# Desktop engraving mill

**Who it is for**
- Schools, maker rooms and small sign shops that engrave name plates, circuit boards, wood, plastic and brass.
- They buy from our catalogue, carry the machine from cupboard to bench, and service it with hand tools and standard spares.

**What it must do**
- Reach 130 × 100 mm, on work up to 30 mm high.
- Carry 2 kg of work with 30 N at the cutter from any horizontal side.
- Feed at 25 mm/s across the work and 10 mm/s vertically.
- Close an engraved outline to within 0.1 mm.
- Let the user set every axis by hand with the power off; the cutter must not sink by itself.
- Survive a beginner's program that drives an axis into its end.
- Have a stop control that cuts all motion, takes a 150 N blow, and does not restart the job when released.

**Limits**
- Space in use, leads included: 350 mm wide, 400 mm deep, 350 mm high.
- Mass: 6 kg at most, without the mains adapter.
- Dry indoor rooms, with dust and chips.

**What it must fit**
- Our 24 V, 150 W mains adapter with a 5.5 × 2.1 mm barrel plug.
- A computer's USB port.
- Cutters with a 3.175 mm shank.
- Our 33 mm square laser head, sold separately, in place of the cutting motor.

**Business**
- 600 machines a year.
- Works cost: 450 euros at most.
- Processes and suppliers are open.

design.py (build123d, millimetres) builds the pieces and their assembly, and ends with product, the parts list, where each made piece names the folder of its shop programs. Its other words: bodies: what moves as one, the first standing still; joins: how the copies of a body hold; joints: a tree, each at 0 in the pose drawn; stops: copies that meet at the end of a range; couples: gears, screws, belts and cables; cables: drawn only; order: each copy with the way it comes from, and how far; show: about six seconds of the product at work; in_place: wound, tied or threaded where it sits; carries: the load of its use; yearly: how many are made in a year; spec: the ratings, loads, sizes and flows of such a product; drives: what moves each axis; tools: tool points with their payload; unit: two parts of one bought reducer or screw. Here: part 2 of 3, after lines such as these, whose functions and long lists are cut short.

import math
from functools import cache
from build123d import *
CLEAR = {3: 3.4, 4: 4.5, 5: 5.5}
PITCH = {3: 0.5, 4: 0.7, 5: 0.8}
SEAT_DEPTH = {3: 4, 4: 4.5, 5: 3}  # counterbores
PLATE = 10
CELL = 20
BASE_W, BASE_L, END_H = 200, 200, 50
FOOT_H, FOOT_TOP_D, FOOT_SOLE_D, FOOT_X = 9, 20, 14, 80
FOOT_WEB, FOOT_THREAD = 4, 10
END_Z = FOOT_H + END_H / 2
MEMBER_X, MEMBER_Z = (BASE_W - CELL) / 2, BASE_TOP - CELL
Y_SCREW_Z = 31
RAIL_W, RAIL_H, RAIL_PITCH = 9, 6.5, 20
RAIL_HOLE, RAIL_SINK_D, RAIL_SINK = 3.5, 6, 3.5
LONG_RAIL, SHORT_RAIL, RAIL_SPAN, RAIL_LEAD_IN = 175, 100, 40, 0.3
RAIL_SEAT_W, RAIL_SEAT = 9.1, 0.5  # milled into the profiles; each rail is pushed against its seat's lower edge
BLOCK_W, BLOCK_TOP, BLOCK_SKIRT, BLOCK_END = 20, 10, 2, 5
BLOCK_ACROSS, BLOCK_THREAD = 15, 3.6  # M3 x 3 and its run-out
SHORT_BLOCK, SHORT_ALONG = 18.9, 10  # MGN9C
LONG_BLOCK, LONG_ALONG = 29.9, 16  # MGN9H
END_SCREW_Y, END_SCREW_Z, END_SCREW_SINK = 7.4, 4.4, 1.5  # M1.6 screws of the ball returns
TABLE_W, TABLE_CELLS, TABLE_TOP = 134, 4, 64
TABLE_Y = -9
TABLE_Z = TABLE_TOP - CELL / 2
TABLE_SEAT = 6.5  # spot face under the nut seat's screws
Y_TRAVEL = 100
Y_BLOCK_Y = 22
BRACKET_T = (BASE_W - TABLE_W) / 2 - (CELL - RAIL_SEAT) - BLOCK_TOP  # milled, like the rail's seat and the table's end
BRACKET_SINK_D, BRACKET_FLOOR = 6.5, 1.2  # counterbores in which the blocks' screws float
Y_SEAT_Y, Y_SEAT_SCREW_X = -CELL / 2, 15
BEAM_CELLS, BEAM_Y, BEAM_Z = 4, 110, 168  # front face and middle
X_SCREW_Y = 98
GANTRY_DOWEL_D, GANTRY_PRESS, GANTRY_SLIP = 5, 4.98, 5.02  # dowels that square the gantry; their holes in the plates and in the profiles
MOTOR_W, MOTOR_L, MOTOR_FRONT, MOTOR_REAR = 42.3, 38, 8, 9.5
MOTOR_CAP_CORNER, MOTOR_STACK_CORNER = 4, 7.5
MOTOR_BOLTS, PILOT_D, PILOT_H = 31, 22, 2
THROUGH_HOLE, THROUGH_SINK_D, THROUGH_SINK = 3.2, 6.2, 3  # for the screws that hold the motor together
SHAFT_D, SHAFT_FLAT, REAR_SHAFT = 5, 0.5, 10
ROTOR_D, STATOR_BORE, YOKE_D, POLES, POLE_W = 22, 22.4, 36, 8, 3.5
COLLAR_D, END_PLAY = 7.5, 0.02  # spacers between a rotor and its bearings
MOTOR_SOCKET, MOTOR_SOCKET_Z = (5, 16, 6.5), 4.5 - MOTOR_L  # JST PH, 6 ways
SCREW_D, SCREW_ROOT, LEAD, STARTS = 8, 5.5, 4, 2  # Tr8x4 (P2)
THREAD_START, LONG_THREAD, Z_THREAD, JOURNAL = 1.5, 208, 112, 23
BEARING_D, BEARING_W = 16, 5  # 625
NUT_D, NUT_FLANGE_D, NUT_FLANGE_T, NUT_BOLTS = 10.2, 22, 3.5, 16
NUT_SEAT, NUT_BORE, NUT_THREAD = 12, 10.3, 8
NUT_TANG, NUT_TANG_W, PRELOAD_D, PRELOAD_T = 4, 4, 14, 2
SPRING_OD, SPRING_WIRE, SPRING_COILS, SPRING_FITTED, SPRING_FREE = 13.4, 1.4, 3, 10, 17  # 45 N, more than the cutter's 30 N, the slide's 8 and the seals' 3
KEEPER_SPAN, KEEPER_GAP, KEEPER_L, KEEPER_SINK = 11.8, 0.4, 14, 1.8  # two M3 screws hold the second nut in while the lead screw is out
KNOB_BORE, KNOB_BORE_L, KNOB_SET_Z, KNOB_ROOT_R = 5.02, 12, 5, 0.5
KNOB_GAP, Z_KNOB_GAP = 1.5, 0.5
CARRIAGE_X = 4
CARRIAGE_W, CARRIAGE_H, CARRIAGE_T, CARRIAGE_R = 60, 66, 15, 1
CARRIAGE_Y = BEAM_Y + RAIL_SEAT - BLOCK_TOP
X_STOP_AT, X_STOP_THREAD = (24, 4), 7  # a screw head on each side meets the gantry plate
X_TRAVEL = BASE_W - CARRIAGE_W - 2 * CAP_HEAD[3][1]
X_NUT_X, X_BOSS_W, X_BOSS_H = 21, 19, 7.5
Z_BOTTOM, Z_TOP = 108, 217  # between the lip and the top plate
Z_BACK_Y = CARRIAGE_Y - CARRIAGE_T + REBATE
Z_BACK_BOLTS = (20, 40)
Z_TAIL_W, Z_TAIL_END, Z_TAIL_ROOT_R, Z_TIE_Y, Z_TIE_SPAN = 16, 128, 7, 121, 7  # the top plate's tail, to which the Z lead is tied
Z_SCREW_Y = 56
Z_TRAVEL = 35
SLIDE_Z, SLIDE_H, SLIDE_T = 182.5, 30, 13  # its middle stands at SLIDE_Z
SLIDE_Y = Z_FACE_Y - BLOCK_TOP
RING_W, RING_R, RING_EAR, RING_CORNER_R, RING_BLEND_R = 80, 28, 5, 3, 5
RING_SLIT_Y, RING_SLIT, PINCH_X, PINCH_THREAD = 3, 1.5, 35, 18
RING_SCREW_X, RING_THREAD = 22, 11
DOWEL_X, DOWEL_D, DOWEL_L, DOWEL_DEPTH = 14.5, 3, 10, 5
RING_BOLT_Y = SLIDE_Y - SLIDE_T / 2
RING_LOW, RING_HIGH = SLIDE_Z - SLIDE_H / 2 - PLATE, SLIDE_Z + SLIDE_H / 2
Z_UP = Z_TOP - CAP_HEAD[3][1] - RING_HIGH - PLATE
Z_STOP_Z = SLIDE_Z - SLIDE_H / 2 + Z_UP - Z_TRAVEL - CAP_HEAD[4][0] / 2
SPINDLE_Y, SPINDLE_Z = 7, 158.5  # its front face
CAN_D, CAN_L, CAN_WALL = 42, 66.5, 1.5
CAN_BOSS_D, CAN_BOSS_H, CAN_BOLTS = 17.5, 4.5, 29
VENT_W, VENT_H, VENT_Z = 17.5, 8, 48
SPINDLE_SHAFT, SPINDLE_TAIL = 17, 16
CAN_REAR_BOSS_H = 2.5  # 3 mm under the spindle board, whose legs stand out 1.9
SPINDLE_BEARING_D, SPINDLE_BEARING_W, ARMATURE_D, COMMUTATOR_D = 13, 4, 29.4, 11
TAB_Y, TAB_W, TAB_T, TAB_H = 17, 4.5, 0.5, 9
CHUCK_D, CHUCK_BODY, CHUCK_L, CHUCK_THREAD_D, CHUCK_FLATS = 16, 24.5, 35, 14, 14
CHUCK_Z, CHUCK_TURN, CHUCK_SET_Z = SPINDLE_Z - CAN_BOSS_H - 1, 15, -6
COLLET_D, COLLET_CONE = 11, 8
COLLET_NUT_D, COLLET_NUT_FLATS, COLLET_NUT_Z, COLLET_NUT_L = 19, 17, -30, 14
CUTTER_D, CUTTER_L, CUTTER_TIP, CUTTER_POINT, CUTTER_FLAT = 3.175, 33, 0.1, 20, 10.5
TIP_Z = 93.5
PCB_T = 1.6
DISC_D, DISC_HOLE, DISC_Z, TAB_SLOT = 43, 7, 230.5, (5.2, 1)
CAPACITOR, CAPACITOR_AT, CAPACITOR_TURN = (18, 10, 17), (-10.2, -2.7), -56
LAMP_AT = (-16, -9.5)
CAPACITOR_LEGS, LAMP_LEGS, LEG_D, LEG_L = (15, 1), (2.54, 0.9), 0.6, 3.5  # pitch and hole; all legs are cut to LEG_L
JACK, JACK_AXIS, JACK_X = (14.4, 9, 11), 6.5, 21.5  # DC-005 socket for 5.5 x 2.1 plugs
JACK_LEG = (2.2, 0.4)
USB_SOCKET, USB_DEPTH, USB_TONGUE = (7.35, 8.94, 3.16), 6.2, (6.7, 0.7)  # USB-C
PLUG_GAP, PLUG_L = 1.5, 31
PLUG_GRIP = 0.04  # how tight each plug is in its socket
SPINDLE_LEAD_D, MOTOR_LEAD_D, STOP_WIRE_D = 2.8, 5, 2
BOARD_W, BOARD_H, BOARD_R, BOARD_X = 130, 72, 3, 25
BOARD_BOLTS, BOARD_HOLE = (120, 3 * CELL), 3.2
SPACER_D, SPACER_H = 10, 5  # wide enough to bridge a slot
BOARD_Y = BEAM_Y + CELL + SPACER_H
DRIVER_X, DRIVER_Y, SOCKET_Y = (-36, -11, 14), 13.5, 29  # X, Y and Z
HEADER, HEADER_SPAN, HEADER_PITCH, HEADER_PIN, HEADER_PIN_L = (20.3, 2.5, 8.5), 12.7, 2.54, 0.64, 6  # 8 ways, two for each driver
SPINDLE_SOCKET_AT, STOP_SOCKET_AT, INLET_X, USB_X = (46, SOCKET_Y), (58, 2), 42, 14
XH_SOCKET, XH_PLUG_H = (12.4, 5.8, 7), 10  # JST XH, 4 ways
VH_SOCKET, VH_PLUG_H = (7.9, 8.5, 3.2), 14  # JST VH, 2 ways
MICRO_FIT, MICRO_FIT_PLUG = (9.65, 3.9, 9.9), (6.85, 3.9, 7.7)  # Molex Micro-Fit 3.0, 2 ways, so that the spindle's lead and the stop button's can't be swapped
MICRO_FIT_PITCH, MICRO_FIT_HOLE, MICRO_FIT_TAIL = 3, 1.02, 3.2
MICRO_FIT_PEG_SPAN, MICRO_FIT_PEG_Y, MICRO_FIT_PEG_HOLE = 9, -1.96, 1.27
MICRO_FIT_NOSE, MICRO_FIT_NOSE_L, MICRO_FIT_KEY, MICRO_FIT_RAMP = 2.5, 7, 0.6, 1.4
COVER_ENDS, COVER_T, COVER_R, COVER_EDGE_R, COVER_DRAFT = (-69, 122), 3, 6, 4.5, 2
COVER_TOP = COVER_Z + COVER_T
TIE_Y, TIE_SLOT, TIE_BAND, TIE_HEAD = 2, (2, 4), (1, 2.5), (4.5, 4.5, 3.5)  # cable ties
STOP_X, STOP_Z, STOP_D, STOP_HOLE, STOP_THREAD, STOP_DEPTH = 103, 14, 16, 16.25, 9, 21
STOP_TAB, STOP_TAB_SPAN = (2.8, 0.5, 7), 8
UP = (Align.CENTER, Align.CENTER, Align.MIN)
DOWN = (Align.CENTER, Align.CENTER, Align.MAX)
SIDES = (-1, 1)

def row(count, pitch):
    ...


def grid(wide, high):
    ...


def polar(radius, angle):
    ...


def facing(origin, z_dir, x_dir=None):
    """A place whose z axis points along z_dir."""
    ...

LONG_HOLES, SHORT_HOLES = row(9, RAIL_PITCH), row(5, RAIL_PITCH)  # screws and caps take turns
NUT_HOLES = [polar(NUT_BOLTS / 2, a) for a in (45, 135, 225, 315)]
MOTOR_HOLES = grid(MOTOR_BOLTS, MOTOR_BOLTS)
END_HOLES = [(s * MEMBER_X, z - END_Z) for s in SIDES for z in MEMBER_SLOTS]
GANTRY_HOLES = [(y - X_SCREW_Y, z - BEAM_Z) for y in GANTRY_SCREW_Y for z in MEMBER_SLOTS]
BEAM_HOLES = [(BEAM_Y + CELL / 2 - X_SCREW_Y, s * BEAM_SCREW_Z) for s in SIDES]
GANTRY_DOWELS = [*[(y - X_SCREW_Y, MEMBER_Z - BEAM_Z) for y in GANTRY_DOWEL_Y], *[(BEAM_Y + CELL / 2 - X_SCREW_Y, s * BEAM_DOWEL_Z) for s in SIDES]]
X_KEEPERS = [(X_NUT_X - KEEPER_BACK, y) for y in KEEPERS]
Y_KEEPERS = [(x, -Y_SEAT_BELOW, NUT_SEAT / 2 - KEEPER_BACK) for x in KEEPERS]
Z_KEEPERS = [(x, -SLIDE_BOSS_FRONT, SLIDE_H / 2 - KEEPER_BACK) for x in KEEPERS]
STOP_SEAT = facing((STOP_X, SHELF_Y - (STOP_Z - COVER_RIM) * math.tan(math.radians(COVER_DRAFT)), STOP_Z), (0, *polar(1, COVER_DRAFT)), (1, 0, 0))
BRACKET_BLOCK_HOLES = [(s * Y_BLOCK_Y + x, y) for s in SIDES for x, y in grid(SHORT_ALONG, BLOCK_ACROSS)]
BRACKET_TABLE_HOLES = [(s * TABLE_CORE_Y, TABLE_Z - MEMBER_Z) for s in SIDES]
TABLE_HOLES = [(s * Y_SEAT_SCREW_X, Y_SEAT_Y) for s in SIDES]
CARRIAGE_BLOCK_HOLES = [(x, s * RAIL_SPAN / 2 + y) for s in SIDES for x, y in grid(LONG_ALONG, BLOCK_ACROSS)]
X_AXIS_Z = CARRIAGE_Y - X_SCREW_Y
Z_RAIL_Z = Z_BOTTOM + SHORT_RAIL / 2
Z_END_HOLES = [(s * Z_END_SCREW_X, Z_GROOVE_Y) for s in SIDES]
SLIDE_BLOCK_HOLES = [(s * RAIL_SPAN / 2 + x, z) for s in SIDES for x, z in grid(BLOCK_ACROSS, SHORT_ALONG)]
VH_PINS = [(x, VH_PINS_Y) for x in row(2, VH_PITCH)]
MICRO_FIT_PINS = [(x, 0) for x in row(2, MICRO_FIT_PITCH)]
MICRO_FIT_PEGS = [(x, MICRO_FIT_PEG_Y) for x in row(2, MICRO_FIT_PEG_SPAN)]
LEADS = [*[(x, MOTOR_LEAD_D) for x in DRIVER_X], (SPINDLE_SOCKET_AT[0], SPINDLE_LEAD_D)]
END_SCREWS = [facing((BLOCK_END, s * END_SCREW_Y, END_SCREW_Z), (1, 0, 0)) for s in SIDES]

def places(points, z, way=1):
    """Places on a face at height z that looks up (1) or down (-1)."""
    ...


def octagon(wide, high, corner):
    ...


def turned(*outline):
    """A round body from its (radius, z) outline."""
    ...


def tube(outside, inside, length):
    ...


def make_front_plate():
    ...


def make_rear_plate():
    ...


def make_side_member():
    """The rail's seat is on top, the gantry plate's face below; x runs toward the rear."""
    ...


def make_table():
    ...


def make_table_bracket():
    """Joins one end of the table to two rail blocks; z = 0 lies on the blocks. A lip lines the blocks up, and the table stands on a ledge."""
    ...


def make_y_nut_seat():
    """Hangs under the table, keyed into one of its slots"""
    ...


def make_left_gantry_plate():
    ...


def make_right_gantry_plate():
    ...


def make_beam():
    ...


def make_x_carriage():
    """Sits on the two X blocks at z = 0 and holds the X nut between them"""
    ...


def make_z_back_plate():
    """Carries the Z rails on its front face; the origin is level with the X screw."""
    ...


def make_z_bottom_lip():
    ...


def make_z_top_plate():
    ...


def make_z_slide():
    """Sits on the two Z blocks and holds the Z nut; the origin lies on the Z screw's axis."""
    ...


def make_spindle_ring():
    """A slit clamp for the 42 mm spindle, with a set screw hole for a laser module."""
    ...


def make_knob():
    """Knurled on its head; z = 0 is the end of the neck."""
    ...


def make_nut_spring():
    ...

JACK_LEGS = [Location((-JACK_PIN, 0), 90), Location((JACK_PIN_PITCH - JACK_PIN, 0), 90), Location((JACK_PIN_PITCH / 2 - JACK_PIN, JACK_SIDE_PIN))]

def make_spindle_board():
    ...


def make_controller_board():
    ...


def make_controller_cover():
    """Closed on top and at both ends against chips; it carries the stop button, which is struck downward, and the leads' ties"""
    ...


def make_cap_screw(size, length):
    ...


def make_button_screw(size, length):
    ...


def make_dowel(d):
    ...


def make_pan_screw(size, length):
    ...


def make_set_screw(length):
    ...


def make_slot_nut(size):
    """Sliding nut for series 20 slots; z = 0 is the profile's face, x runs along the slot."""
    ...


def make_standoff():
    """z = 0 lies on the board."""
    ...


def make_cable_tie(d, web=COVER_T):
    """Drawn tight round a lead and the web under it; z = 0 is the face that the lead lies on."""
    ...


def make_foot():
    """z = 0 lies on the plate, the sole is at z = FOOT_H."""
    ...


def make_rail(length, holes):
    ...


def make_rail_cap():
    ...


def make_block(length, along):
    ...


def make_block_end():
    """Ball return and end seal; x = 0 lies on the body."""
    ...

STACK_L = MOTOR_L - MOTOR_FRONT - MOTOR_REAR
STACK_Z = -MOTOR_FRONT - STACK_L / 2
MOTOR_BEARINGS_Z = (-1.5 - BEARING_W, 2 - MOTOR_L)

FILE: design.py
def motor_cap(length, seat_z):
    """An end cap from z = 0 (on the stack) up, hollowed for the coils."""
    with BuildPart() as p:
        extrude(octagon(MOTOR_W, MOTOR_W, MOTOR_CAP_CORNER), length)
        chamfer(p.faces().sort_by(Axis.Z)[-1].edges(), 0.6)
        add(tube(YOKE_D, STATOR_BORE, 4.5), mode=Mode.SUBTRACT)
        Cylinder(BEARING_D / 2, seat_z, align=UP, mode=Mode.SUBTRACT)
    return p.part


def make_motor_front_cap():
    with BuildPart() as p:
        with Locations((0, 0, -MOTOR_FRONT)):
            add(motor_cap(MOTOR_FRONT, MOTOR_FRONT - 1.5))
        Cylinder(PILOT_D / 2, PILOT_H, align=UP)
        Hole(9 / 2)
        with places(MOTOR_HOLES, 0):
            Hole(3 / 2)
    return p.part


def make_motor_rear_cap():
    """With its socket toward +x."""
    deep, wide, high = MOTOR_SOCKET
    with BuildPart() as p:
        with places([(0, 0)], MOTOR_REAR - MOTOR_L, -1):
            add(motor_cap(MOTOR_REAR, MOTOR_REAR - 2))
            Hole(9 / 2, MOTOR_L)
        with places(MOTOR_HOLES, -MOTOR_L, -1):
            CounterBoreHole(THROUGH_HOLE / 2, THROUGH_SINK_D / 2, THROUGH_SINK, MOTOR_REAR)
        with Locations(facing((MOTOR_W / 2, 0, MOTOR_SOCKET_Z), (1, 0, 0))):
            Box(wide, high, deep, align=UP)
            Box(wide - 2, high - 2, deep, align=UP, mode=Mode.SUBTRACT)
    return p.part


def make_motor_stator():
    with BuildPart() as p:
        with BuildSketch(Plane.XY.offset(STACK_Z)):
            add(octagon(MOTOR_W, MOTOR_W, MOTOR_STACK_CORNER))
            Circle(YOKE_D / 2, mode=Mode.SUBTRACT)
            Circle(STATOR_BORE / 2 + 1.3)
            with PolarLocations(0, POLES // 2, angular_range=180):
                Rectangle(YOKE_D + 1, POLE_W)
            with PolarLocations(STATOR_BORE / 2, POLES, start_angle=180 / POLES):
                Rectangle(4, 1.8, mode=Mode.SUBTRACT)
            Circle(STATOR_BORE / 2, mode=Mode.SUBTRACT)
            with Locations(*MOTOR_HOLES):
                Circle(THROUGH_HOLE / 2, mode=Mode.SUBTRACT)
        extrude(amount=STACK_L / 2, both=True)
    return p.part


def make_motor_winding():
    """Eight coils on the poles, and the ring of their links."""
    with BuildPart() as p:
        with Locations((0, 0, STACK_Z)):
            with PolarLocations(15, POLES):
                Box(4, POLE_W + 5, STACK_L + 5)
                Box(4, POLE_W, STACK_L, mode=Mode.SUBTRACT)
        with Locations((0, 0, STACK_Z - STACK_L / 2 - 3.5)):
            add(tube(33, 27, 1))
    return p.part


def lead_thread(length):
    """Tr8x4 (P2), right-handed, from z = 0 up: the faces of one lead, repeated."""
    crest, root = SCREW_D / 2, SCREW_ROOT / 2
    corners = [(r, a + 360 / STARTS * k) for k in range(STARTS) for r, a in ((crest, 0), (crest, 66), (root, 96), (root, 150))]
    one_lead = []
    for (r0, a0), (r1, a1) in zip(corners, corners[1:] + corners[:1]):
        net = [[(*polar(r0 + (r1 - r0) * i / 3, a0 + (a1 - a0) % 360 * i / 3 + 360 * j / 16), LEAD * j / 16) for i in range(4)] for j in range(17)]
        one_lead.append(Face.make_surface_from_array_of_points(net, tol=1e-5, min_deg=3, max_deg=3))
    end = Face(Wire([f.edges().sort_by(Axis.Z)[0] for f in one_lead]))
    flanks = [f.moved(Pos(0, 0, z)) for z in range(0, length, LEAD) for f in one_lead]
    return Solid(Shell([*flanks, end, end.moved(Pos(0, 0, length))]))


def make_screw_rotor(thread, journal, rear):
    """Rotor and lead screw in one. The knob goes on the journal beyond the thread or on the rear shaft, over a flat."""
    shaft, collar, cup, half = SHAFT_D / 2, COLLAR_D / 2, ROTOR_D / 2, STACK_L / 2 - 1
    front, back = MOTOR_BEARINGS_Z[0] - END_PLAY, MOTOR_BEARINGS_Z[1] + BEARING_W + END_PLAY
    tail, nose = 1 - MOTOR_L if not rear else -MOTOR_L - rear, THREAD_START + thread
    with BuildPart() as p:
        add(turned((0, tail), (shaft - 0.3, tail), (shaft, tail + 0.3), (shaft, back), (collar, back), (collar, STACK_Z - half), (cup, STACK_Z - half),
                   (cup, STACK_Z - 1), (cup - 1, STACK_Z - 1), (cup - 1, STACK_Z + 1), (cup, STACK_Z + 1), (cup, STACK_Z + half), (collar, STACK_Z + half),
                   (collar, front), (shaft, front), (shaft, THREAD_START), (0, THREAD_START)))
        if journal:
            add(turned((0, nose), (shaft, nose), (shaft, nose + journal - 0.3), (shaft - 0.3, nose + journal), (0, nose + journal)))
        with Locations((shaft, 0, nose + journal if journal else tail)):
            Box(2 * SHAFT_FLAT, SHAFT_D, 2 * (REAR_SHAFT - 1), mode=Mode.SUBTRACT)
        add(lead_thread(thread).moved(Pos(0, 0, THREAD_START)))
    return p.part


def make_lead_nut():
    """z = 0 is the face of the flange that lies on the seat; the slot takes the second nut's tangs."""
    with BuildPart() as p:
        Cylinder(NUT_FLANGE_D / 2, NUT_FLANGE_T, align=UP)
        Cylinder(NUT_D / 2, NUT_SEAT + NUT_TANG, align=DOWN)
        Hole((SCREW_D + 0.1) / 2)
        with Locations(*NUT_HOLES):
            Hole(CLEAR[3] / 2, NUT_FLANGE_T)
        with Locations((0, 0, -NUT_SEAT)):
            Box(NUT_D, NUT_TANG_W, NUT_TANG, align=DOWN, mode=Mode.SUBTRACT)
    return p.part


def make_preload_nut():
    """In the lead nut's coordinates; the spring pushes it onto the thread's other flank."""
    with BuildPart() as p:
        with Locations((0, 0, -NUT_SEAT - 1)):
            Cylinder(NUT_D / 2, SPRING_FITTED - 1, align=DOWN)
            with GridLocations(0, NUT_D + NUT_TANG_W - 0.06, 1, 2):
                Box(NUT_D, NUT_D, NUT_TANG, align=DOWN, mode=Mode.SUBTRACT)
        with Locations((0, 0, -NUT_SEAT - SPRING_FITTED)):
            Cylinder(PRELOAD_D / 2, PRELOAD_T, align=DOWN)
            Hole((SCREW_D + 0.1) / 2, NUT_SEAT)
    return p.part


# ---------------------------------------------------------------- bought: 775 spindle (z = 0 is the can's front face) and ER11 chuck

FAN_Z, CORE_Z, CORE_L, BRUSH_Z = 3, 26.5, 29, 58
SPINDLE_BEARINGS_Z = (1 - CAN_BOSS_H, CAN_L + CAN_REAR_BOSS_H - 1 - SPINDLE_BEARING_W)


def make_spindle_can():
    wall, boss, seat, inner = CAN_D / 2, CAN_BOSS_D / 2, SPINDLE_BEARING_D / 2, CAN_D / 2 - CAN_WALL
    low, high = SPINDLE_BEARINGS_Z[0], SPINDLE_BEARINGS_Z[1] + SPINDLE_BEARING_W
    with BuildPart() as p:
        add(turned((4, -CAN_BOSS_H), (boss - 0.5, -CAN_BOSS_H), (boss, 0.5 - CAN_BOSS_H), (boss, 0), (wall - 1, 0), (wall, 1), (wall, CAN_L), (seat + 1, CAN_L),
                   (seat + 1, high + 1), (4, high + 1), (4, high), (seat, high), (seat, CAN_L - CAN_WALL), (inner, CAN_L - CAN_WALL), (inner, CAN_WALL),
                   (seat, CAN_WALL), (seat, low), (4, low)))
        for plane in (Plane.XZ, Plane.YZ):
            with BuildSketch(plane):
                with Locations((0, VENT_Z)):
                    RectangleRounded(VENT_W, VENT_H, 2)
            extrude(amount=wall, both=True, mode=Mode.SUBTRACT)
        with Locations(*[(0, s * wall, 9.5) for s in SIDES]):
            Box(3, 4, 3.5, mode=Mode.SUBTRACT)  # tabs that hold the magnets
        with Locations((0, 0, CAN_L)):
            with PolarLocations(wall, 4, start_angle=45):
                Box(2, 2, 2.4, mode=Mode.SUBTRACT)  # crimps of the end cap
            with GridLocations(0, 2 * TAB_Y, 1, 2):
                Box(TAB_W, TAB_T, 2 * CAN_WALL, mode=Mode.SUBTRACT)
            with GridLocations(CAN_BOLTS, 0, 2, 1):
                Hole(3, CAN_WALL)  # air outlets
        with GridLocations(CAN_BOLTS, 0, 2, 1):
            Hole(4 / 2, CAN_WALL)
        with PolarLocations(CAN_BOLTS / 2, 4, start_angle=45):
            Hole(3, CAN_WALL)  # air inlets
    return p.part


def make_spindle_magnet():
    with BuildPart() as p:
        with BuildSketch(Plane.XZ):
            with Locations((ARMATURE_D / 2 + 0.5, CORE_Z)):
                Rectangle((CAN_D - ARMATURE_D) / 2 - CAN_WALL - 0.5, CORE_L + 4, align=(Align.MIN, Align.CENTER))
        revolve(axis=Axis.Z, revolution_arc=130)
    return p.part


def make_spindle_brush():
    """Terminal tab, spring arm and carbon brush"""
    with BuildPart() as p:
        with Locations((0, TAB_Y, BRUSH_Z)):
            Box(TAB_W, TAB_T, CAN_L + TAB_H - BRUSH_Z, align=UP)
            Box(TAB_W, TAB_Y - COMMUTATOR_D / 2 - 0.05, 5, align=(Align.CENTER, Align.MAX, Align.CENTER))
        with Locations((0, TAB_Y, DISC_Z - SPINDLE_Z)):
            Box(TAB_W + 1, TAB_T, 2, align=DOWN)  # shoulder under the board
    return p.part


def armature_slots():
    with BuildPart() as p:
        with Locations((0, 0, CORE_Z)):
            with PolarLocations(9.5, 5):
                Cylinder(3.8, CORE_L)
    return p.part


def make_spindle_armature():
    """Shaft, slotted core, spacers and fan."""
    with BuildPart() as p:
        with Locations((0, 0, -SPINDLE_SHAFT)):
            Cylinder(SHAFT_D / 2, SPINDLE_SHAFT + CAN_L + SPINDLE_TAIL, align=UP)
        with Locations((0, 0, CORE_Z)):
            Cylinder(ARMATURE_D / 2, CORE_L)
        for low, high in ((SPINDLE_BEARINGS_Z[0] + SPINDLE_BEARING_W + END_PLAY, FAN_Z), (BRUSH_Z + 5, SPINDLE_BEARINGS_Z[1] - END_PLAY)):
            with Locations((0, 0, low)):
                Cylinder(COLLAR_D / 2, high - low, align=UP)
        add(armature_slots(), mode=Mode.SUBTRACT)
        with Locations((0, 0, FAN_Z)):
            Cylinder(17, 0.8, align=UP)
            with PolarLocations(12, 7):
                Box(9, 0.8, 4, align=UP)
    return p.part


def make_spindle_winding():
    """Coils, their heads and the commutator."""
    shaft, low, high = SHAFT_D / 2, CORE_Z - CORE_L / 2, CORE_Z + CORE_L / 2
    with BuildPart() as p:
        add(armature_slots())
        add(turned((shaft, low), (13.5, low), (11, low - 4), (shaft, low - 4)))
        add(turned((shaft, high), (13.5, high), (12.5, high + 8), (COMMUTATOR_D / 2, BRUSH_Z - 5), (COMMUTATOR_D / 2, BRUSH_Z + 5), (shaft, BRUSH_Z + 5)))
    return p.part


def collet_radius(z):
    """ER11: the 8 degree cone is 11 across at the chuck's mouth."""
    return COLLET_D / 2 - (z + CHUCK_L) * math.tan(math.radians(COLLET_CONE))


COLLET_NOSE = [(5.6, -39.5), (3.3, -43.5)]  # ER11: the 30 degree cone that the nut presses on


def make_chuck():
    body, nose, shaft = CHUCK_D / 2, CHUCK_THREAD_D / 2, SHAFT_D / 2 + 0.005
    with BuildPart() as p:
        add(turned((shaft + 0.3, 0), (body - 0.5, 0), (body, -0.5), (body, 0.7 - CHUCK_BODY), (nose, -CHUCK_BODY), (nose, -CHUCK_L),
                   (collet_radius(-CHUCK_L), -CHUCK_L), (collet_radius(-21), -21), (shaft, -21), (shaft, -0.3)))
        with Locations(*[(0, s * CHUCK_FLATS, -17) for s in SIDES]):
            Box(CHUCK_D, CHUCK_FLATS, 8, mode=Mode.SUBTRACT)
        with Locations(facing((0, 0, CHUCK_SET_Z), (0, 1, 0))):
            Hole(4 / 2)
    return p.part


def make_collet():
    """ER11 collet for 3.175 mm shanks, in the chuck's coordinates; the nut closes its jaws on the cutter."""
    jaws = CUTTER_D / 2
    with BuildPart() as p:
        add(turned((jaws, -25.5), (collet_radius(-25.5), -25.5), (collet_radius(-36.5), -36.5), (4.7, -36.5), (4.7, -38.5), (COLLET_NOSE[0][0], -38.5),
                   *COLLET_NOSE, (jaws, COLLET_NOSE[1][1])))
        with Locations((0, 0, -28)):
            with PolarLocations(0, 3, angular_range=180):
                Box(CHUCK_D, 0.3, 18, align=DOWN, mode=Mode.SUBTRACT)
    return p.part


def make_collet_nut():
    """ER11 A nut, M14x0.75, in the chuck's coordinates."""
    outer, thread, top, bottom = COLLET_NUT_D / 2, CHUCK_THREAD_D / 2, COLLET_NUT_Z, COLLET_NUT_Z - COLLET_NUT_L
    with BuildPart() as p:
        add(turned((thread, top), (outer - 0.5, top), (outer, top - 0.5), (outer, bottom + 1.5), (outer - 1.5, bottom), (COLLET_NOSE[1][0], bottom),
                   *COLLET_NOSE[::-1], (thread, COLLET_NOSE[0][1])))
        with Locations((0, 0, bottom)):
            with PolarLocations(COLLET_NUT_FLATS / 2 + 1, 6):
                Box(2, COLLET_NUT_D, COLLET_NUT_L / 2, align=UP, mode=Mode.SUBTRACT)
    return p.part


def make_cutter():
    """Half-round engraving cutter with its tip at z = 0."""
    point = (CUTTER_D - CUTTER_TIP) / 2 / math.tan(math.radians(CUTTER_POINT / 2))
    with BuildPart() as p:
        add(turned((0, 0), (CUTTER_TIP / 2, 0), (CUTTER_D / 2, point), (CUTTER_D / 2, CUTTER_L), (0, CUTTER_L)))
        with BuildSketch(Plane.YZ):
            Polygon((-0.02, 0), (-0.02, CUTTER_FLAT), (-CUTTER_D, CUTTER_FLAT + CUTTER_D), (-CUTTER_D, 0), align=None)
        extrude(amount=CUTTER_D, both=True, mode=Mode.SUBTRACT)
    return p.part


# ---------------------------------------------------------------- bought: electric parts (z = 0 is the board's top face)


def make_capacitor():
    with BuildPart() as p:
        Box(*CAPACITOR, align=UP)
        fillet(p.edges().filter_by(lambda e: e.center().Z > 0), 0.6)
        with GridLocations(CAPACITOR_LEGS[0], 0, 2, 1):
            Cylinder(LEG_D / 2, LEG_L, align=DOWN)
    return p.part


def make_lamp():
    with BuildPart() as p:
        Cylinder(2.4, 6.5, align=UP)
        fillet(p.edges().sort_by(Axis.Z)[-1], 2.3)
        Cylinder(2.7, 1, align=UP)
        with GridLocations(LAMP_LEGS[0], 0, 2, 1):
            Cylinder(LEG_D / 2, LEG_L, align=DOWN)
    return p.part


def make_barrel_socket():
    """The mouth is at x = 0 and opens toward +x."""
    long, wide, high = JACK
    with BuildPart() as p:
        with BuildSketch(Plane.YZ):
            Rectangle(wide, JACK_AXIS, align=(Align.CENTER, Align.MIN))
            with Locations((0, JACK_AXIS)):
                Circle(4)
        extrude(amount=-long)
        Box(3.5, wide, high, align=(Align.MAX, Align.CENTER, Align.MIN))
        with Locations(facing((0, 0, JACK_AXIS), (-1, 0, 0))):
            add(tube(5.5 - PLUG_GRIP, 2.1, 10), mode=Mode.SUBTRACT)
        with Locations(*JACK_LEGS):
            Box(*JACK_LEG, LEG_L, align=DOWN)
        with Locations(JACK_LEGS[2]):
            Box(JACK_LEG[0], 2 * JACK_LEG[1], JACK_AXIS / 2, align=UP)  # the side contact's blade
    return p.part


def make_usb_socket():
    """The mouth is at x = 0 and opens toward +x."""
    long, wide, high = USB_SOCKET
    with BuildPart() as p:
        with BuildSketch(Plane.YZ):
            with Locations((0, high / 2)):
                SlotOverall(wide, high)
        extrude(amount=-long)
        with BuildSketch(Plane.YZ):
            with Locations((0, high / 2)):
                SlotOverall(wide - 0.6, high - 0.6)
        extrude(amount=-USB_DEPTH, mode=Mode.SUBTRACT)
        with Locations((-0.5, 0, high / 2)):
            Box(USB_DEPTH, *USB_TONGUE, align=(Align.MAX, Align.CENTER, Align.CENTER))
    return p.part


def make_plug_barrel():
    """The metal sleeve of the 5.5 x 2.1 plug; z = 0 is the socket's mouth."""
    return turned((1.05, -9.5), (2.45, -9.5), (2.75, -9.2), (2.75, PLUG_GAP), (1.05, PLUG_GAP))


def make_plug_grip():
    """The moulded grip and ribbed strain relief."""
    ribs = [point for k in range(4) for z, r in [(PLUG_GAP + 21 + 2.4 * k, 3.6 - 0.2 * k)]
            for point in ((r, z), (r, z + 1.4), (r - 0.6, z + 1.4), (r - 0.6, z + 2.4))]
    return turned((0, PLUG_GAP), (4.6, PLUG_GAP), (4.6, PLUG_GAP + 10), (4.9, PLUG_GAP + 14), (4.7, PLUG_GAP + 18), *ribs, (2.2, PLUG_GAP + PLUG_L), (0, PLUG_GAP + PLUG_L))


def make_motor_plug():
    """JST PH housing; z = 0 is the floor of the motor's socket."""
    deep, wide, high = MOTOR_SOCKET
    with BuildPart() as p:
        Box(wide - 2 + PLUG_GRIP, high - 2, deep, align=UP)
        with Locations((0, 0, deep)):
            Box(wide - 1, high - 1, 2, align=UP)
    return p.part


def xh_nose(grip=0):
    """What enters a JST XH socket: a block with two keys."""
    wide, deep, high = XH_SOCKET
    with BuildPart() as p:
        with Locations((0, 0, 1.5)):
            Box(wide - 1.6 + grip, deep - 1.6, high - 1.5, align=UP)
            with Locations(*[(s * 3.75, deep / 2 - 0.4) for s in SIDES]):
                Box(1, 0.8, high - 1.5, align=UP)
    return p.part


def make_xh_socket():
    with BuildPart() as p:
        Box(*XH_SOCKET, align=UP)
        add(xh_nose(), mode=Mode.SUBTRACT)
    return p.part


def make_xh_plug():
    wide, deep, high = XH_SOCKET
    with BuildPart() as p:
        add(xh_nose(PLUG_GRIP))
        with Locations((0, 0, high)):
            Box(wide, deep - 0.4, XH_PLUG_H - high, align=UP)
    return p.part


def make_vh_socket(grip=0):
    """JST VH header: base, two pins and the wall that keys the plug."""
    wide, deep, high = VH_SOCKET
    with BuildPart() as p:
        Box(wide, deep, high, align=UP)
        with Locations(*VH_PINS):
            Cylinder((1.3 - grip) / 2, 10.9, align=UP)
        with Locations((0, deep / 2 - 0.6)):
            Box(wide - 2, 1.2, 9.4, align=UP)
    return p.part


def make_vh_plug():
    wide, deep, high = VH_SOCKET
    with BuildPart() as p:
        with Locations((0, 0, high)):
            Box(wide, deep - 2.4, VH_PLUG_H - high, align=UP)
        add(make_vh_socket(PLUG_GRIP), mode=Mode.SUBTRACT)
    return p.part


def micro_fit_noses(grip=0):
    """What enters a Micro-Fit socket: two square noses, one with two corners cut as a key."""
    with BuildPart() as p:
        with BuildSketch(Plane.XY.offset(MICRO_FIT[2])) as s:
            with Locations(*MICRO_FIT_PINS):
                Rectangle(MICRO_FIT_NOSE + grip, MICRO_FIT_NOSE)
            chamfer(s.vertices().group_by(Axis.Y)[0].sort_by(Axis.X)[:2], MICRO_FIT_KEY)
        extrude(amount=-MICRO_FIT_NOSE_L)
    return p.part


def make_micro_fit_socket():
    """Shrouded header with two solder tails, two pegs that clock it on the board, and a ramp for the plug's latch"""
    _, deep, high = MICRO_FIT
    with BuildPart() as p:
        Box(*MICRO_FIT, align=UP)
        add(micro_fit_noses(), mode=Mode.SUBTRACT)
        with Locations((0, deep / 2, high)):
            Box(MICRO_FIT_RAMP, MICRO_FIT_RAMP, 2 * MICRO_FIT_RAMP, align=(Align.CENTER, Align.MIN, Align.MAX))
        chamfer(p.edges().group_by(Axis.Y)[-1].sort_by(Axis.Z)[-1], 1)
        with Locations(*MICRO_FIT_PINS):
            Box(HEADER_PIN, HEADER_PIN, MICRO_FIT_TAIL, align=DOWN)
        with Locations(*MICRO_FIT_PEGS):
            Cylinder((MICRO_FIT_PEG_HOLE - 0.1) / 2, 2 * MICRO_FIT_TAIL)
    return p.part


def make_micro_fit_plug():
    _, deep, high = MICRO_FIT
    with BuildPart() as p:
        with Locations((0, 0, high)):
            Box(*MICRO_FIT_PLUG, align=UP)
        add(micro_fit_noses(PLUG_GRIP))
        with Locations((0, deep / 2, high + MICRO_FIT_RAMP)):
            Box(MICRO_FIT_PITCH, MICRO_FIT_RAMP + 0.2, 1, align=(Align.CENTER, Align.MIN, Align.MIN))
            with Locations((0, MICRO_FIT_RAMP + 0.2)):
                Box(MICRO_FIT_PITCH, 1, 8 * MICRO_FIT_RAMP, align=(Align.CENTER, Align.MIN, Align.CENTER))
    return p.part


def make_driver_socket():
    with BuildPart() as p:
        Box(*HEADER, align=UP)
        with Locations(*[(x, 0, HEADER[2]) for x in row(8, HEADER_PITCH)]):
            Box(HEADER_PIN - PLUG_GRIP, HEADER_PIN, HEADER_PIN_L + 0.5, align=DOWN, mode=Mode.SUBTRACT)
    return p.part


def make_driver():
    """A4988 module with two pin rows, chip, trimmer and heat sink; z = 0 lies on its sockets."""
    long, strip, _ = HEADER
    with BuildPart() as p:
        with GridLocations(0, HEADER_SPAN, 1, 2):
            Box(long, strip, strip, align=UP)
        with GridLocations(HEADER_PITCH, HEADER_SPAN, 8, 2):
            Box(HEADER_PIN, HEADER_PIN, HEADER_PIN_L, align=DOWN)
        with Locations((0, 0, strip)):
            Box(long, HEADER_SPAN + strip, PCB_T, align=UP)
        with Locations((0, 0, strip + PCB_T)):
            Box(9, 9, 2.5, align=UP)
            with GridLocations(2, 0, 5, 1):
                Box(1, 9, 6.5, align=UP)
            with Locations((7.5, 0)):
                Cylinder(1.5, 1.5, align=UP)
    return p.part


def make_stop_button():
    """Latching mushroom button for a 16 mm hole, with two solder tabs; z = 0 is the top of the cover's shelf."""
    body = STOP_D / 2
    with BuildPart() as p:
        add(turned((0, -STOP_DEPTH), (body - 1, -STOP_DEPTH), (body - 1, -STOP_THREAD), (body, -STOP_THREAD), (body, 0), (body + 1.5, 0),
                   (body + 1.5, 3), (5, 3), (5, 7), (12, 7), (12, 12), (10, 14.5), (5, 16), (0, 16)))
        with Locations(*[(0, y, -STOP_DEPTH) for y in row(2, STOP_TAB_SPAN)]):
            Box(*STOP_TAB, align=DOWN)
    return p.part


def make_stop_nut():
    with BuildPart() as p:
        with BuildSketch():
            RegularPolygon(19 / 2, 6, major_radius=False)
            Circle(STOP_D / 2, mode=Mode.SUBTRACT)
        extrude(amount=3)
    return p.part


# ---------------------------------------------------------------- where the pieces stand

LEFT, RIGHT, FRONT, BACK, BELOW, ABOVE = (-1, 0, 0), (1, 0, 0), (0, -1, 0), (0, 1, 0), (0, 0, -1), (0, 0, 1)
END_PLATES = [facing((0, -BASE_L / 2, END_Z), FRONT), facing((0, BASE_L / 2, END_Z), BACK, LEFT)]
MEMBERS = [facing((s * MEMBER_X, 0, MEMBER_Z), (-s, 0, 0), BACK) for s in SIDES]
FEET = [facing((s * FOOT_X, t * (BASE_L + PLATE) / 2, FOOT_H), BELOW) for t in SIDES for s in SIDES]
GANTRY_PLATES = [facing((x, X_SCREW_Y, BEAM_Z), RIGHT) for x in (-BASE_W / 2 - PLATE, BASE_W / 2)]
GANTRY_OUTSIDE = [(GANTRY_PLATES[0], 0, -1), (GANTRY_PLATES[1], PLATE, 1)]
BEAM = facing((0, BEAM_Y + CELL / 2, BEAM_Z), FRONT)
TABLE = Location((0, TABLE_Y, TABLE_Z))
BRACKETS = [facing((s * (TABLE_W / 2 + BRACKET_T), TABLE_Y, MEMBER_Z), (-s, 0, 0), (0, -s, 0)) for s in SIDES]
Y_SEAT = facing((0, TABLE_Y + Y_SEAT_Y, Y_SCREW_Z), FRONT)
CARRIAGE = facing((CARRIAGE_X, CARRIAGE_Y, BEAM_Z), FRONT)
Z_BACK = facing((CARRIAGE_X, Z_BACK_Y, BEAM_Z), FRONT)
Z_ENDS = [facing((CARRIAGE_X, Z_SCREW_Y, Z_BOTTOM), BELOW, LEFT), Location((CARRIAGE_X, Z_SCREW_Y, Z_TOP))]
SLIDE = Location((CARRIAGE_X, Z_SCREW_Y, SLIDE_Z))
RINGS = [Location((CARRIAGE_X, SPINDLE_Y, z)) for z in (RING_LOW, RING_HIGH)]
SPINDLE = Location((CARRIAGE_X, SPINDLE_Y, SPINDLE_Z))
CHUCK = Location((CARRIAGE_X, SPINDLE_Y, CHUCK_Z), CHUCK_TURN)
DISC_TOP = Location((CARRIAGE_X, SPINDLE_Y, DISC_Z + PCB_T))
PLUG = DISC_TOP * facing((JACK_X, 0, JACK_AXIS), RIGHT)
BOARD = facing((BOARD_X, BOARD_Y, BEAM_Z), BACK, LEFT)
BOARD_TOP = BOARD * Pos(0, 0, PCB_T)
STOP = BOARD * STOP_SEAT
Z_TIE = Z_ENDS[1] * Pos(0, Z_TIE_Y - Z_SCREW_Y, PLATE)

# In the order X, Y, Z
MOTORS = [facing((BASE_W / 2 + PLATE, X_SCREW_Y, BEAM_Z), LEFT, BACK), facing((0, BASE_L / 2 + PLATE, Y_SCREW_Z), FRONT, RIGHT),
          facing((CARRIAGE_X, Z_SCREW_Y, Z_TOP + PLATE), BELOW, BACK)]
ROTORS = [MOTORS[0], MOTORS[1] * Rot(0, 0, -90), MOTORS[2]]
KNOBS = [*[r * Pos(0, 0, BASE_W + 2 * PLATE + KNOB_GAP) for r in ROTORS[:2]], ROTORS[2] * facing((0, 0, -MOTOR_L - Z_KNOB_GAP), BELOW)]
NUTS = [CARRIAGE * facing((X_NUT_X, 0, X_AXIS_Z), RIGHT), Y_SEAT * Pos(0, 0, NUT_SEAT / 2), SLIDE * Pos(0, 0, SLIDE_H / 2)]
END_BEARINGS = [m * Pos(0, 0, BASE_W + PLATE) for m in MOTORS[:2]]
MOTOR_PLUGS = [m * facing((MOTOR_W / 2, 0, MOTOR_SOCKET_Z), RIGHT) for m in MOTORS]
XH_SOCKETS = [BOARD_TOP * Pos(x, SOCKET_Y) for x in DRIVER_X]
SPINDLE_SOCKET, STOP_SOCKET = BOARD_TOP * Pos(*SPINDLE_SOCKET_AT), BOARD_TOP * Location(STOP_SOCKET_AT, 90)
X_RAILS = [BEAM * Pos(0, s * RAIL_SPAN / 2, CELL / 2 - RAIL_SEAT) for s in SIDES]
Y_RAILS = [m * Pos(0, 0, CELL / 2 - RAIL_SEAT) for m in MEMBERS]
Z_RAILS = [Z_BACK * Location((s * RAIL_SPAN / 2, Z_RAIL_Z - BEAM_Z, PLATE), 90) for s in SIDES]
RAILS = [(r, LONG_HOLES) for r in X_RAILS + Y_RAILS] + [(r, SHORT_HOLES) for r in Z_RAILS]
X_BLOCKS = [r * Pos(CARRIAGE_X, 0) for r in X_RAILS]
Y_BLOCKS = [b * Pos(s * Y_BLOCK_Y, 0, -BLOCK_TOP) for b in BRACKETS for s in SIDES]
Z_BLOCKS = [r * Pos(SLIDE_Z - Z_RAIL_Z, 0) for r in Z_RAILS]
LONG_ENDS = [b * Rot(0, 0, a) * Pos(LONG_BLOCK / 2, 0) for b in X_BLOCKS for a in (0, 180)]
SHORT_ENDS = [b * Rot(0, 0, a) * Pos(SHORT_BLOCK / 2, 0) for b in Y_BLOCKS + Z_BLOCKS for a in (0, 180)]


def heads(place, points, z, way=1):
    """Screws whose heads bear at height z of a piece and look up (1) or down (-1)."""
    return [place * facing((x, y, z), (0, 0, way)) for x, y in points]


if __name__ == "__main__":
    member, bracket, ring, knob, spring = make_side_member(), make_table_bracket(), make_spindle_ring(), make_knob(), make_nut_spring()

    long_rail, short_rail, rail_cap = make_rail(LONG_RAIL, LONG_HOLES), make_rail(SHORT_RAIL, SHORT_HOLES), make_rail_cap()
    long_block, short_block, block_end, end_screw = make_block(LONG_BLOCK, LONG_ALONG), make_block(SHORT_BLOCK, SHORT_ALONG), make_block_end(), make_pan_screw(1.6, 6)
    front_cap, stator, winding, rear_cap = make_motor_front_cap(), make_motor_stator(), make_motor_winding(), make_motor_rear_cap()
    long_rotor, motor_bearing, tie_screw = make_screw_rotor(LONG_THREAD, JOURNAL, 0), tube(BEARING_D, SHAFT_D + 0.04, BEARING_W), make_pan_screw(3, 30)
    lead_nut, preload_nut, foot, dowel = make_lead_nut(), make_preload_nut(), make_foot(), make_dowel(DOWEL_D)
    gantry_dowel, keeper = make_dowel(GANTRY_DOWEL_D), make_button_screw(3, KEEPER_L)
    outer_ring, inner_ring = tube(BEARING_D, 9.1, BEARING_W), tube(8.5, SHAFT_D, BEARING_W)
    magnet, brush, spindle_bearing = make_spindle_magnet(), make_spindle_brush(), tube(SPINDLE_BEARING_D, SHAFT_D + 0.04, SPINDLE_BEARING_W)
    barrel_socket, motor_plug, driver, driver_socket = make_barrel_socket(), make_motor_plug(), make_driver(), make_driver_socket()
    xh_socket, xh_plug = make_xh_socket(), make_xh_plug()
    spacer, standoff = tube(SPACER_D, BOARD_HOLE, SPACER_H), make_standoff()
    ring_bolts = [(s * RING_SCREW_X, RING_BOLT_Y - SPINDLE_Y) for s in SIDES]
    assembly = Compound(children=[
        END_PLATES[0] * make_front_plate(),  # Front plate-1
        END_PLATES[1] * make_rear_plate(),  # Rear plate-1
        *[at * member for at in MEMBERS],  # Side member
        *[at * foot for at in FEET],  # Foot
        GANTRY_PLATES[0] * make_left_gantry_plate(),  # Left gantry plate-1
        GANTRY_PLATES[1] * make_right_gantry_plate(),  # Right gantry plate-1
        BEAM * make_beam(),  # Beam-1
        TABLE * make_table(),  # Table-1
        *[at * bracket for at in BRACKETS],  # Table bracket
        Y_SEAT * make_y_nut_seat(),  # Y nut seat-1
        CARRIAGE * make_x_carriage(),  # X carriage-1
        Z_BACK * make_z_back_plate(),  # Z back plate-1
        Z_ENDS[0] * make_z_bottom_lip(),  # Z bottom lip-1
        Z_ENDS[1] * make_z_top_plate(),  # Z top plate-1
        SLIDE * make_z_slide(),  # Z slide-1
        *[at * ring for at in RINGS],  # Spindle ring
        *[at * knob for at in KNOBS],  # Knob
        *[at * long_rail for at in X_RAILS + Y_RAILS],  # Long rail
        *[at * short_rail for at in Z_RAILS],  # Short rail
        *[at * Pos(x, 0, RAIL_H) * rail_cap for at, holes in RAILS for x in holes[1::2]],  # Rail cap
        *[at * long_block for at in X_BLOCKS],  # Long block
        *[at * short_block for at in Y_BLOCKS + Z_BLOCKS],  # Short block
        *[at * block_end for at in LONG_ENDS + SHORT_ENDS],  # Block end
        *[at * hole * Pos(0, 0, -END_SCREW_SINK) * end_screw for at in LONG_ENDS + SHORT_ENDS for hole in END_SCREWS],  # Block end screw
        *[at * front_cap for at in MOTORS],  # Motor front cap
        *[at * stator for at in MOTORS],  # Motor stator
        *[at * winding for at in MOTORS],  # Motor winding
        *[at * rear_cap for at in MOTORS],  # Motor rear cap
        *[at * Pos(0, 0, z) * motor_bearing for at in MOTORS for z in MOTOR_BEARINGS_Z],  # Motor bearing
        *[at * tie_screw for m in MOTORS for at in heads(m, MOTOR_HOLES, THROUGH_SINK - MOTOR_L, -1)],  # Motor tie screw
        *[at * long_rotor for at in ROTORS[:2]],  # Long screw rotor
        ROTORS[2] * make_screw_rotor(Z_THREAD, 0, REAR_SHAFT),  # Short screw rotor-1
        *[at * lead_nut for at in NUTS],  # Lead nut
        *[at * Pos(0, 0, -NUT_SEAT - SPRING_FITTED) * spring for at in NUTS],  # Nut spring
        *[at * preload_nut for at in NUTS],  # Preload nut
        *[at * outer_ring for at in END_BEARINGS],  # Bearing outer ring
        *[at * inner_ring for at in END_BEARINGS],  # Bearing inner ring
        SPINDLE * make_spindle_can(),  # Spindle can-1
        *[SPINDLE * Rot(0, 0, a) * magnet for a in (-65, 115)],  # Spindle magnet
        *[SPINDLE * Rot(0, 0, a) * brush for a in (0, 180)],  # Spindle brush
        *[SPINDLE * Pos(0, 0, z) * spindle_bearing for z in SPINDLE_BEARINGS_Z],  # Spindle bearing
        SPINDLE * make_spindle_armature(),  # Spindle armature-1
        SPINDLE * make_spindle_winding(),  # Spindle winding-1
        CHUCK * make_chuck(),  # Chuck-1
        CHUCK * make_collet(),  # Collet-1
        CHUCK * make_collet_nut(),  # Collet nut-1
        Location((CARRIAGE_X, SPINDLE_Y, TIP_Z), CHUCK_TURN) * make_cutter(),  # Cutter-1
        Location((CARRIAGE_X, SPINDLE_Y, DISC_Z)) * make_spindle_board(),  # Spindle board-1
        DISC_TOP * Location(CAPACITOR_AT, CAPACITOR_TURN) * make_capacitor(),  # Capacitor-1
        DISC_TOP * Location(LAMP_AT, CAPACITOR_TURN) * make_lamp(),  # Lamp-1
        DISC_TOP * Pos(JACK_X, 0) * barrel_socket,  # Barrel socket-1
        PLUG * make_plug_barrel(),  # Plug barrel-1
        PLUG * make_plug_grip(),  # Plug grip-1
        BOARD * make_controller_board(),  # Controller board-1
        BOARD * make_controller_cover(),  # Controller cover-1
        BOARD_TOP * Location((INLET_X, -BOARD_H / 2), -90) * barrel_socket,  # Barrel socket-2
        BOARD_TOP * Location((USB_X, -BOARD_H / 2), -90) * make_usb_socket(),  # USB socket-1
        *[BOARD_TOP * Pos(x, DRIVER_Y + y) * driver_socket for x in DRIVER_X for y in row(2, HEADER_SPAN)],  # Driver socket
        *[BOARD_TOP * Pos(x, DRIVER_Y, HEADER[2]) * driver for x in DRIVER_X],  # Driver
        *[at * xh_socket for at in XH_SOCKETS],  # XH socket
        *[at * xh_plug for at in XH_SOCKETS],  # XH plug
        STOP_SOCKET * make_vh_socket(),  # VH socket-1
        STOP_SOCKET * make_vh_plug(),  # VH plug-1
        SPINDLE_SOCKET * make_micro_fit_socket(),  # Micro-Fit socket-1
        SPINDLE_SOCKET * make_micro_fit_plug(),  # Micro-Fit plug-1
        *[at * motor_plug for at in MOTOR_PLUGS],  # Motor plug
        STOP * make_stop_button(),  # Stop button-1
        STOP * facing((0, 0, -COVER_T), BELOW) * make_stop_nut(),  # Stop button nut-1
        *[BOARD * Pos(x, TIE_Y, COVER_TOP) * make_cable_tie(d) for x, d in LEADS[:3]],  # Motor lead tie
        BOARD * Pos(SPINDLE_SOCKET_AT[0], TIE_Y, COVER_TOP) * make_cable_tie(SPINDLE_LEAD_D),  # Spindle lead tie-1
        Z_TIE * make_cable_tie(MOTOR_LEAD_D, PLATE),  # Z lead tie-1
        *[at * spacer for at in heads(BOARD, grid(*BOARD_BOLTS), -SPACER_H)],  # Board spacer
        *[at * standoff for at in heads(BOARD, grid(*BOARD_BOLTS), PCB_T)],  # Standoff
        *[at * make_slot_nut(3) for at in heads(BOARD, grid(*BOARD_BOLTS), -SPACER_H)],  # Slot nut M3
        *[at * make_button_screw(3, 8) for at in heads(BOARD, grid(*BOARD_BOLTS), COVER_TOP)],  # Cover screw
        *[at * make_button_screw(5, 20) for p in END_PLATES for at in heads(p, END_HOLES, PLATE - SEAT_DEPTH[5])],  # Frame screw
        *[at * make_button_screw(5, 20) for p, z, way in GANTRY_OUTSIDE for at in heads(p, BEAM_HOLES, z - way * SEAT_DEPTH[5], way)],  # Frame screw
        *[at * make_button_screw(5, 12) for p, z, way in GANTRY_OUTSIDE for at in heads(p, GANTRY_HOLES, z - way * SEAT_DEPTH[5], way)],  # Gantry screw
        *[at * make_slot_nut(5) for p, z, way in GANTRY_OUTSIDE for at in heads(p, GANTRY_HOLES, PLATE - z, way)],  # Slot nut M5
        *[at * gantry_dowel for p, z, way in GANTRY_OUTSIDE for at in heads(p, GANTRY_DOWELS, PLATE - z + way * DOWEL_DEPTH, -way)],  # Gantry dowel
        *[at * Pos(0, 0, FOOT_WEB) * make_button_screw(4, 12) for at in FEET],  # Foot screw
        *[at * Pos(x, 0, RAIL_H - RAIL_SINK) * make_cap_screw(3, 8) for at, holes in RAILS for x in holes[::2]],  # Rail screw
        *[at * make_button_screw(3, 4) for b in BRACKETS for at in heads(b, BRACKET_BLOCK_HOLES, BRACKET_FLOOR)],  # Bracket screw
        *[at * make_button_screw(5, 16) for b in BRACKETS for at in heads(b, BRACKET_TABLE_HOLES, 0, -1)],  # Table screw
        *[at * make_cap_screw(4, 25) for at in heads(TABLE, TABLE_HOLES, CELL / 2 - TABLE_SEAT)],  # Seat screw
        *[at * make_cap_screw(3, 10) for n in NUTS for at in heads(n, NUT_HOLES, NUT_FLANGE_T)],  # Nut screw
        *[at * keeper for at in heads(CARRIAGE, X_KEEPERS, CARRIAGE_T - KEEPER_SINK)],  # Keeper screw
        *[seat * facing(at, FRONT) * keeper for seat, holes in ((Y_SEAT, Y_KEEPERS), (SLIDE, Z_KEEPERS)) for at in holes],  # Keeper screw
        *[at * make_cap_screw(3, 10) for m in MOTORS[:2] for at in heads(m, MOTOR_HOLES, PLATE - SEAT_DEPTH[3])],  # Motor screw
        *[at * make_cap_screw(3, 14) for at in heads(MOTORS[2], MOTOR_HOLES, PLATE)],  # Z motor screw
        *[at * make_cap_screw(3, 14) for at in heads(CARRIAGE, CARRIAGE_BLOCK_HOLES, CARRIAGE_T - SEAT_DEPTH[3])],  # Carriage screw
        *[at * make_cap_screw(4, 16) for at in heads(Z_BACK, grid(*Z_BACK_BOLTS), PLATE - SEAT_DEPTH[4])],  # Z frame screw
        *[at * make_cap_screw(4, 16) for p in Z_ENDS for at in heads(p, Z_END_HOLES, PLATE - SEAT_DEPTH[4])],  # Z frame screw
        *[CARRIAGE * facing((s * CARRIAGE_W / 2, *X_STOP_AT), (s, 0, 0)) * make_cap_screw(3, 6) for s in SIDES],  # X stop screw
        Z_BACK * Pos(0, Z_STOP_Z - BEAM_Z, PLATE) * make_cap_screw(4, 8),  # Z stop screw-1
        *[SLIDE * facing((x, SLIDE_Y - SLIDE_T - Z_SCREW_Y, z), FRONT) * make_cap_screw(3, 16) for x, z in SLIDE_BLOCK_HOLES],  # Slide screw
        *[at * dowel for way in SIDES for at in heads(SLIDE, [(s * DOWEL_X, RING_BOLT_Y - Z_SCREW_Y) for s in SIDES], way * (SLIDE_H / 2 - DOWEL_DEPTH), way)],  # Dowel
        *[at * make_button_screw(4, 18) for at in heads(RINGS[0], ring_bolts, 0, -1) + heads(RINGS[1], ring_bolts, PLATE)],  # Ring screw
        *[r * facing((PINCH_X, -RING_EAR, PLATE / 2), FRONT) * make_cap_screw(4, 16) for r in RINGS],  # Pinch screw
        *[k * facing((SHAFT_D / 2 - SHAFT_FLAT + 5, 0, KNOB_SET_Z), RIGHT) * make_set_screw(5) for k in KNOBS],  # Set screw
        *[CHUCK * facing((0, s * (SHAFT_D / 2 + 5), CHUCK_SET_Z), (0, s, 0)) * make_set_screw(5) for s in SIDES],  # Set screw
    ])


# ---------------------------------------------------------------- the product


def each(name, first, last=None):
    return [f"{name}-{k}" for k in range(first, (last or first) + 1)]


def nth(name, k, count):
    """The k-th run (from 1) of so many copies."""
    return each(name, (k - 1) * count + 1, k * count)


def spot(place, x=0, y=0, z=0):
    return [round(v, 2) for v in (place * Pos(x, y, z)).position]


def put(copies, way=None, travel=40):
    step = {"put": [copies] if isinstance(copies, str) else copies}
    return {**step, "from": list(way), "travel": travel} if way else step


def group(name, *steps):
    return {"group": name, "steps": list(steps)}


def made(folder, finish, material="aluminium 6061-T6"):
    return {"folder": folder, "material": material, "finish": finish}


def bought(name, material, finish, grams, **more):
    return {"bought": name, "material": material, "finish": finish, "grams": grams, **more}


def screw(name):
    return {"bought": name, "finish": "stainless steel"}


def tapped(size, points, top, bottom, pitch=None, male=False):
    return [{"male": male, "d": size, "pitch": pitch or PITCH[size], "from": [x, y, top], "to": [x, y, bottom]} for x, y in points]


BLUE, SILVER, GREY, BLACK = "#1c48f5 anodised aluminium", "#e4e4e8 anodised aluminium", "#85817f anodised aluminium", "#141416 anodised aluminium"
STEPPER = "NEMA 17 lead screw stepper 38 long 1 A 0.36 N m, Tr8x4 (P2) screw with a matched pair of brass nuts"
SPINDLE_MOTOR = "775 DC spindle motor 24 V 60 W 7000 rpm"
ROTOR_OF = ["Long screw rotor-1", "Long screw rotor-2", "Short screw rotor-1"]
SPINDLE_FIXED = ["Spindle can-1", *each("Spindle magnet", 1, 2), *each("Spindle brush", 1, 2), *each("Spindle bearing", 1, 2)]
SPINDLE_TURNING = ["Spindle armature-1", "Spindle winding-1"]
ON_CONTROLLER = ["Barrel socket-2", "USB socket-1", *each("Driver socket", 1, 6), *each("XH socket", 1, 3), "VH socket-1", "Micro-Fit socket-1"]
TIES = [*each("Motor lead tie", 1, 3), "Spindle lead tie-1"]
X_RANGE = [-X_TRAVEL / 2 - CARRIAGE_X, X_TRAVEL / 2 - CARRIAGE_X]
Y_RANGE = [-Y_TRAVEL / 2 - TABLE_Y, Y_TRAVEL / 2 - TABLE_Y]
Z_RANGE = [Z_UP - Z_TRAVEL, Z_UP]  # at its lower end this cutter's tip is 1 mm off the table
STOP_AXIS = [round(v, 4) for v in Plane(STOP).z_dir]
HOLDING_TORQUE, WINDING_AMPS, DRIVER_AMPS = 360, 1, 1.2  # N mm with both phases on; the drivers' limit is the peak of a microstepped phase
STANDING_TORQUE = HOLDING_TORQUE * DRIVER_AMPS / WINDING_AMPS / math.sqrt(2)  # half of it is left at full feed
THREAD_FRICTION, GUIDE_DRAG = 0.2, 3  # brass on steel, greased and dusty; N from the blocks' seals
PRELOAD = 70000 * SPRING_WIRE ** 4 / (8 * (SPRING_OD - SPRING_WIRE) ** 3 * SPRING_COILS) * (SPRING_FREE - SPRING_FITTED)


def thrust(torque):
    """N that a torque in N mm leaves for the work, after the drag of both preloaded nuts and of the guides."""
    radius = (SCREW_D - LEAD / STARTS / 2) / 2
    climb, friction = math.atan(LEAD / (2 * math.pi * radius)), math.atan(THREAD_FRICTION / math.cos(math.radians(15)))
    return (torque / radius - PRELOAD * math.tan(friction - climb)) / math.tan(friction + climb) - PRELOAD - GUIDE_DRAG


RATED_FORCE, PEAK_FORCE = (5 * math.floor(thrust(share * STANDING_TORQUE) / 5) for share in (0.5, 1))


def motor_case(k):
    return [f"Motor {part}-{k}" for part in ("front cap", "stator", "winding", "rear cap")] + nth("Motor bearing", k, 2)


def motor_steps(k, rear, travel):
    """The motor comes whole from its maker. Its greased screw is turned by its own driver as it enters the captive nuts"""
    return [group(f"motor {k}", put([*motor_case(k), ROTOR_OF[k - 1]]), put(nth("Motor tie screw", k, 4), rear)), put(f"@motor {k}", rear, travel)]


def block(k):
    """Blocks 1 and 2 carry X, 3 to 6 Y, 7 and 8 Z."""
    return [f"Long block-{k}" if k < 3 else f"Short block-{k - 2}", *nth("Block end", k, 2), *nth("Block end screw", k, 4)]


def block_steps(k, along, way):
    """The block comes whole from its maker"""
    body, *rest = block(k)
    back = [-v for v in along]
    return [group(f"block {k}", put(body), put(rest[0], along, 15), put(rest[2:4], along, 15), put(rest[1], back, 15), put(rest[4:], back, 15)), put(f"@block {k}", way)]


def block_threads(length, along):
    ends = [{"male": False, "d": 1.6, "pitch": 0.35, "from": [s * length / 2, t * END_SCREW_Y, END_SCREW_Z], "to": [s * (length / 2 - 3.2), t * END_SCREW_Y, END_SCREW_Z]}
            for s in SIDES for t in SIDES]
    return tapped(3, grid(along, BLOCK_ACROSS), BLOCK_TOP, BLOCK_TOP - BLOCK_THREAD) + ends


def nut_set(k):
    return [f"Lead nut-{k}", f"Nut spring-{k}", f"Preload nut-{k}", *nth("Nut screw", k, 4), *nth("Keeper screw", k, 2)]


def nut_steps(k, flange_side, keeper_side):
    """One gripper pushes the second nut home on a mandrel while the keeper screws go in behind it."""
    other = [-v for v in flange_side]
    return [put(f"Lead nut-{k}", flange_side), put(nth("Nut screw", k, 4), flange_side), put(f"Nut spring-{k}", other, 60), put(f"Preload nut-{k}", other, 60),
            put(nth("Keeper screw", k, 2), keeper_side)]


def rail_steps(k, way):
    if k > 4:
        return [put(f"Short rail-{k - 4}", way), put(each("Rail screw", 3 * k + 6, 3 * k + 8), way), put(each("Rail cap", 2 * k + 7, 2 * k + 8), way)]
    return [put(f"Long rail-{k}", way), put(nth("Rail screw", k, 5), way), put(nth("Rail cap", k, 4), way)]


def bracket_group(k, inward):
    """Both blocks are pushed against the bracket's lip while their screws are tightened."""
    outward = [-v for v in inward]
    along = (0, inward[0], 0)
    return group(f"runner {k}", put(f"Table bracket-{k}"), *block_steps(2 * k + 1, along, outward), *block_steps(2 * k + 2, along, outward), put(nth("Bracket screw", k, 8), inward))


def member_group(k, inward):
    """The slot nuts are pushed to their places from the rear end, and their spring balls keep them there."""
    nuts = nth("Slot nut M5", k, 4)
    return group(f"member {k}", put(f"Side member-{k}"), *rail_steps(k + 2, inward), put(nuts[:2], BACK, 70), put(nuts[2:], BACK, 70))


def lead(d, *points):
    return {"d": d, "finish": "black rubber", "through": [[body, list(at), list(way)] for body, at, way in points]}
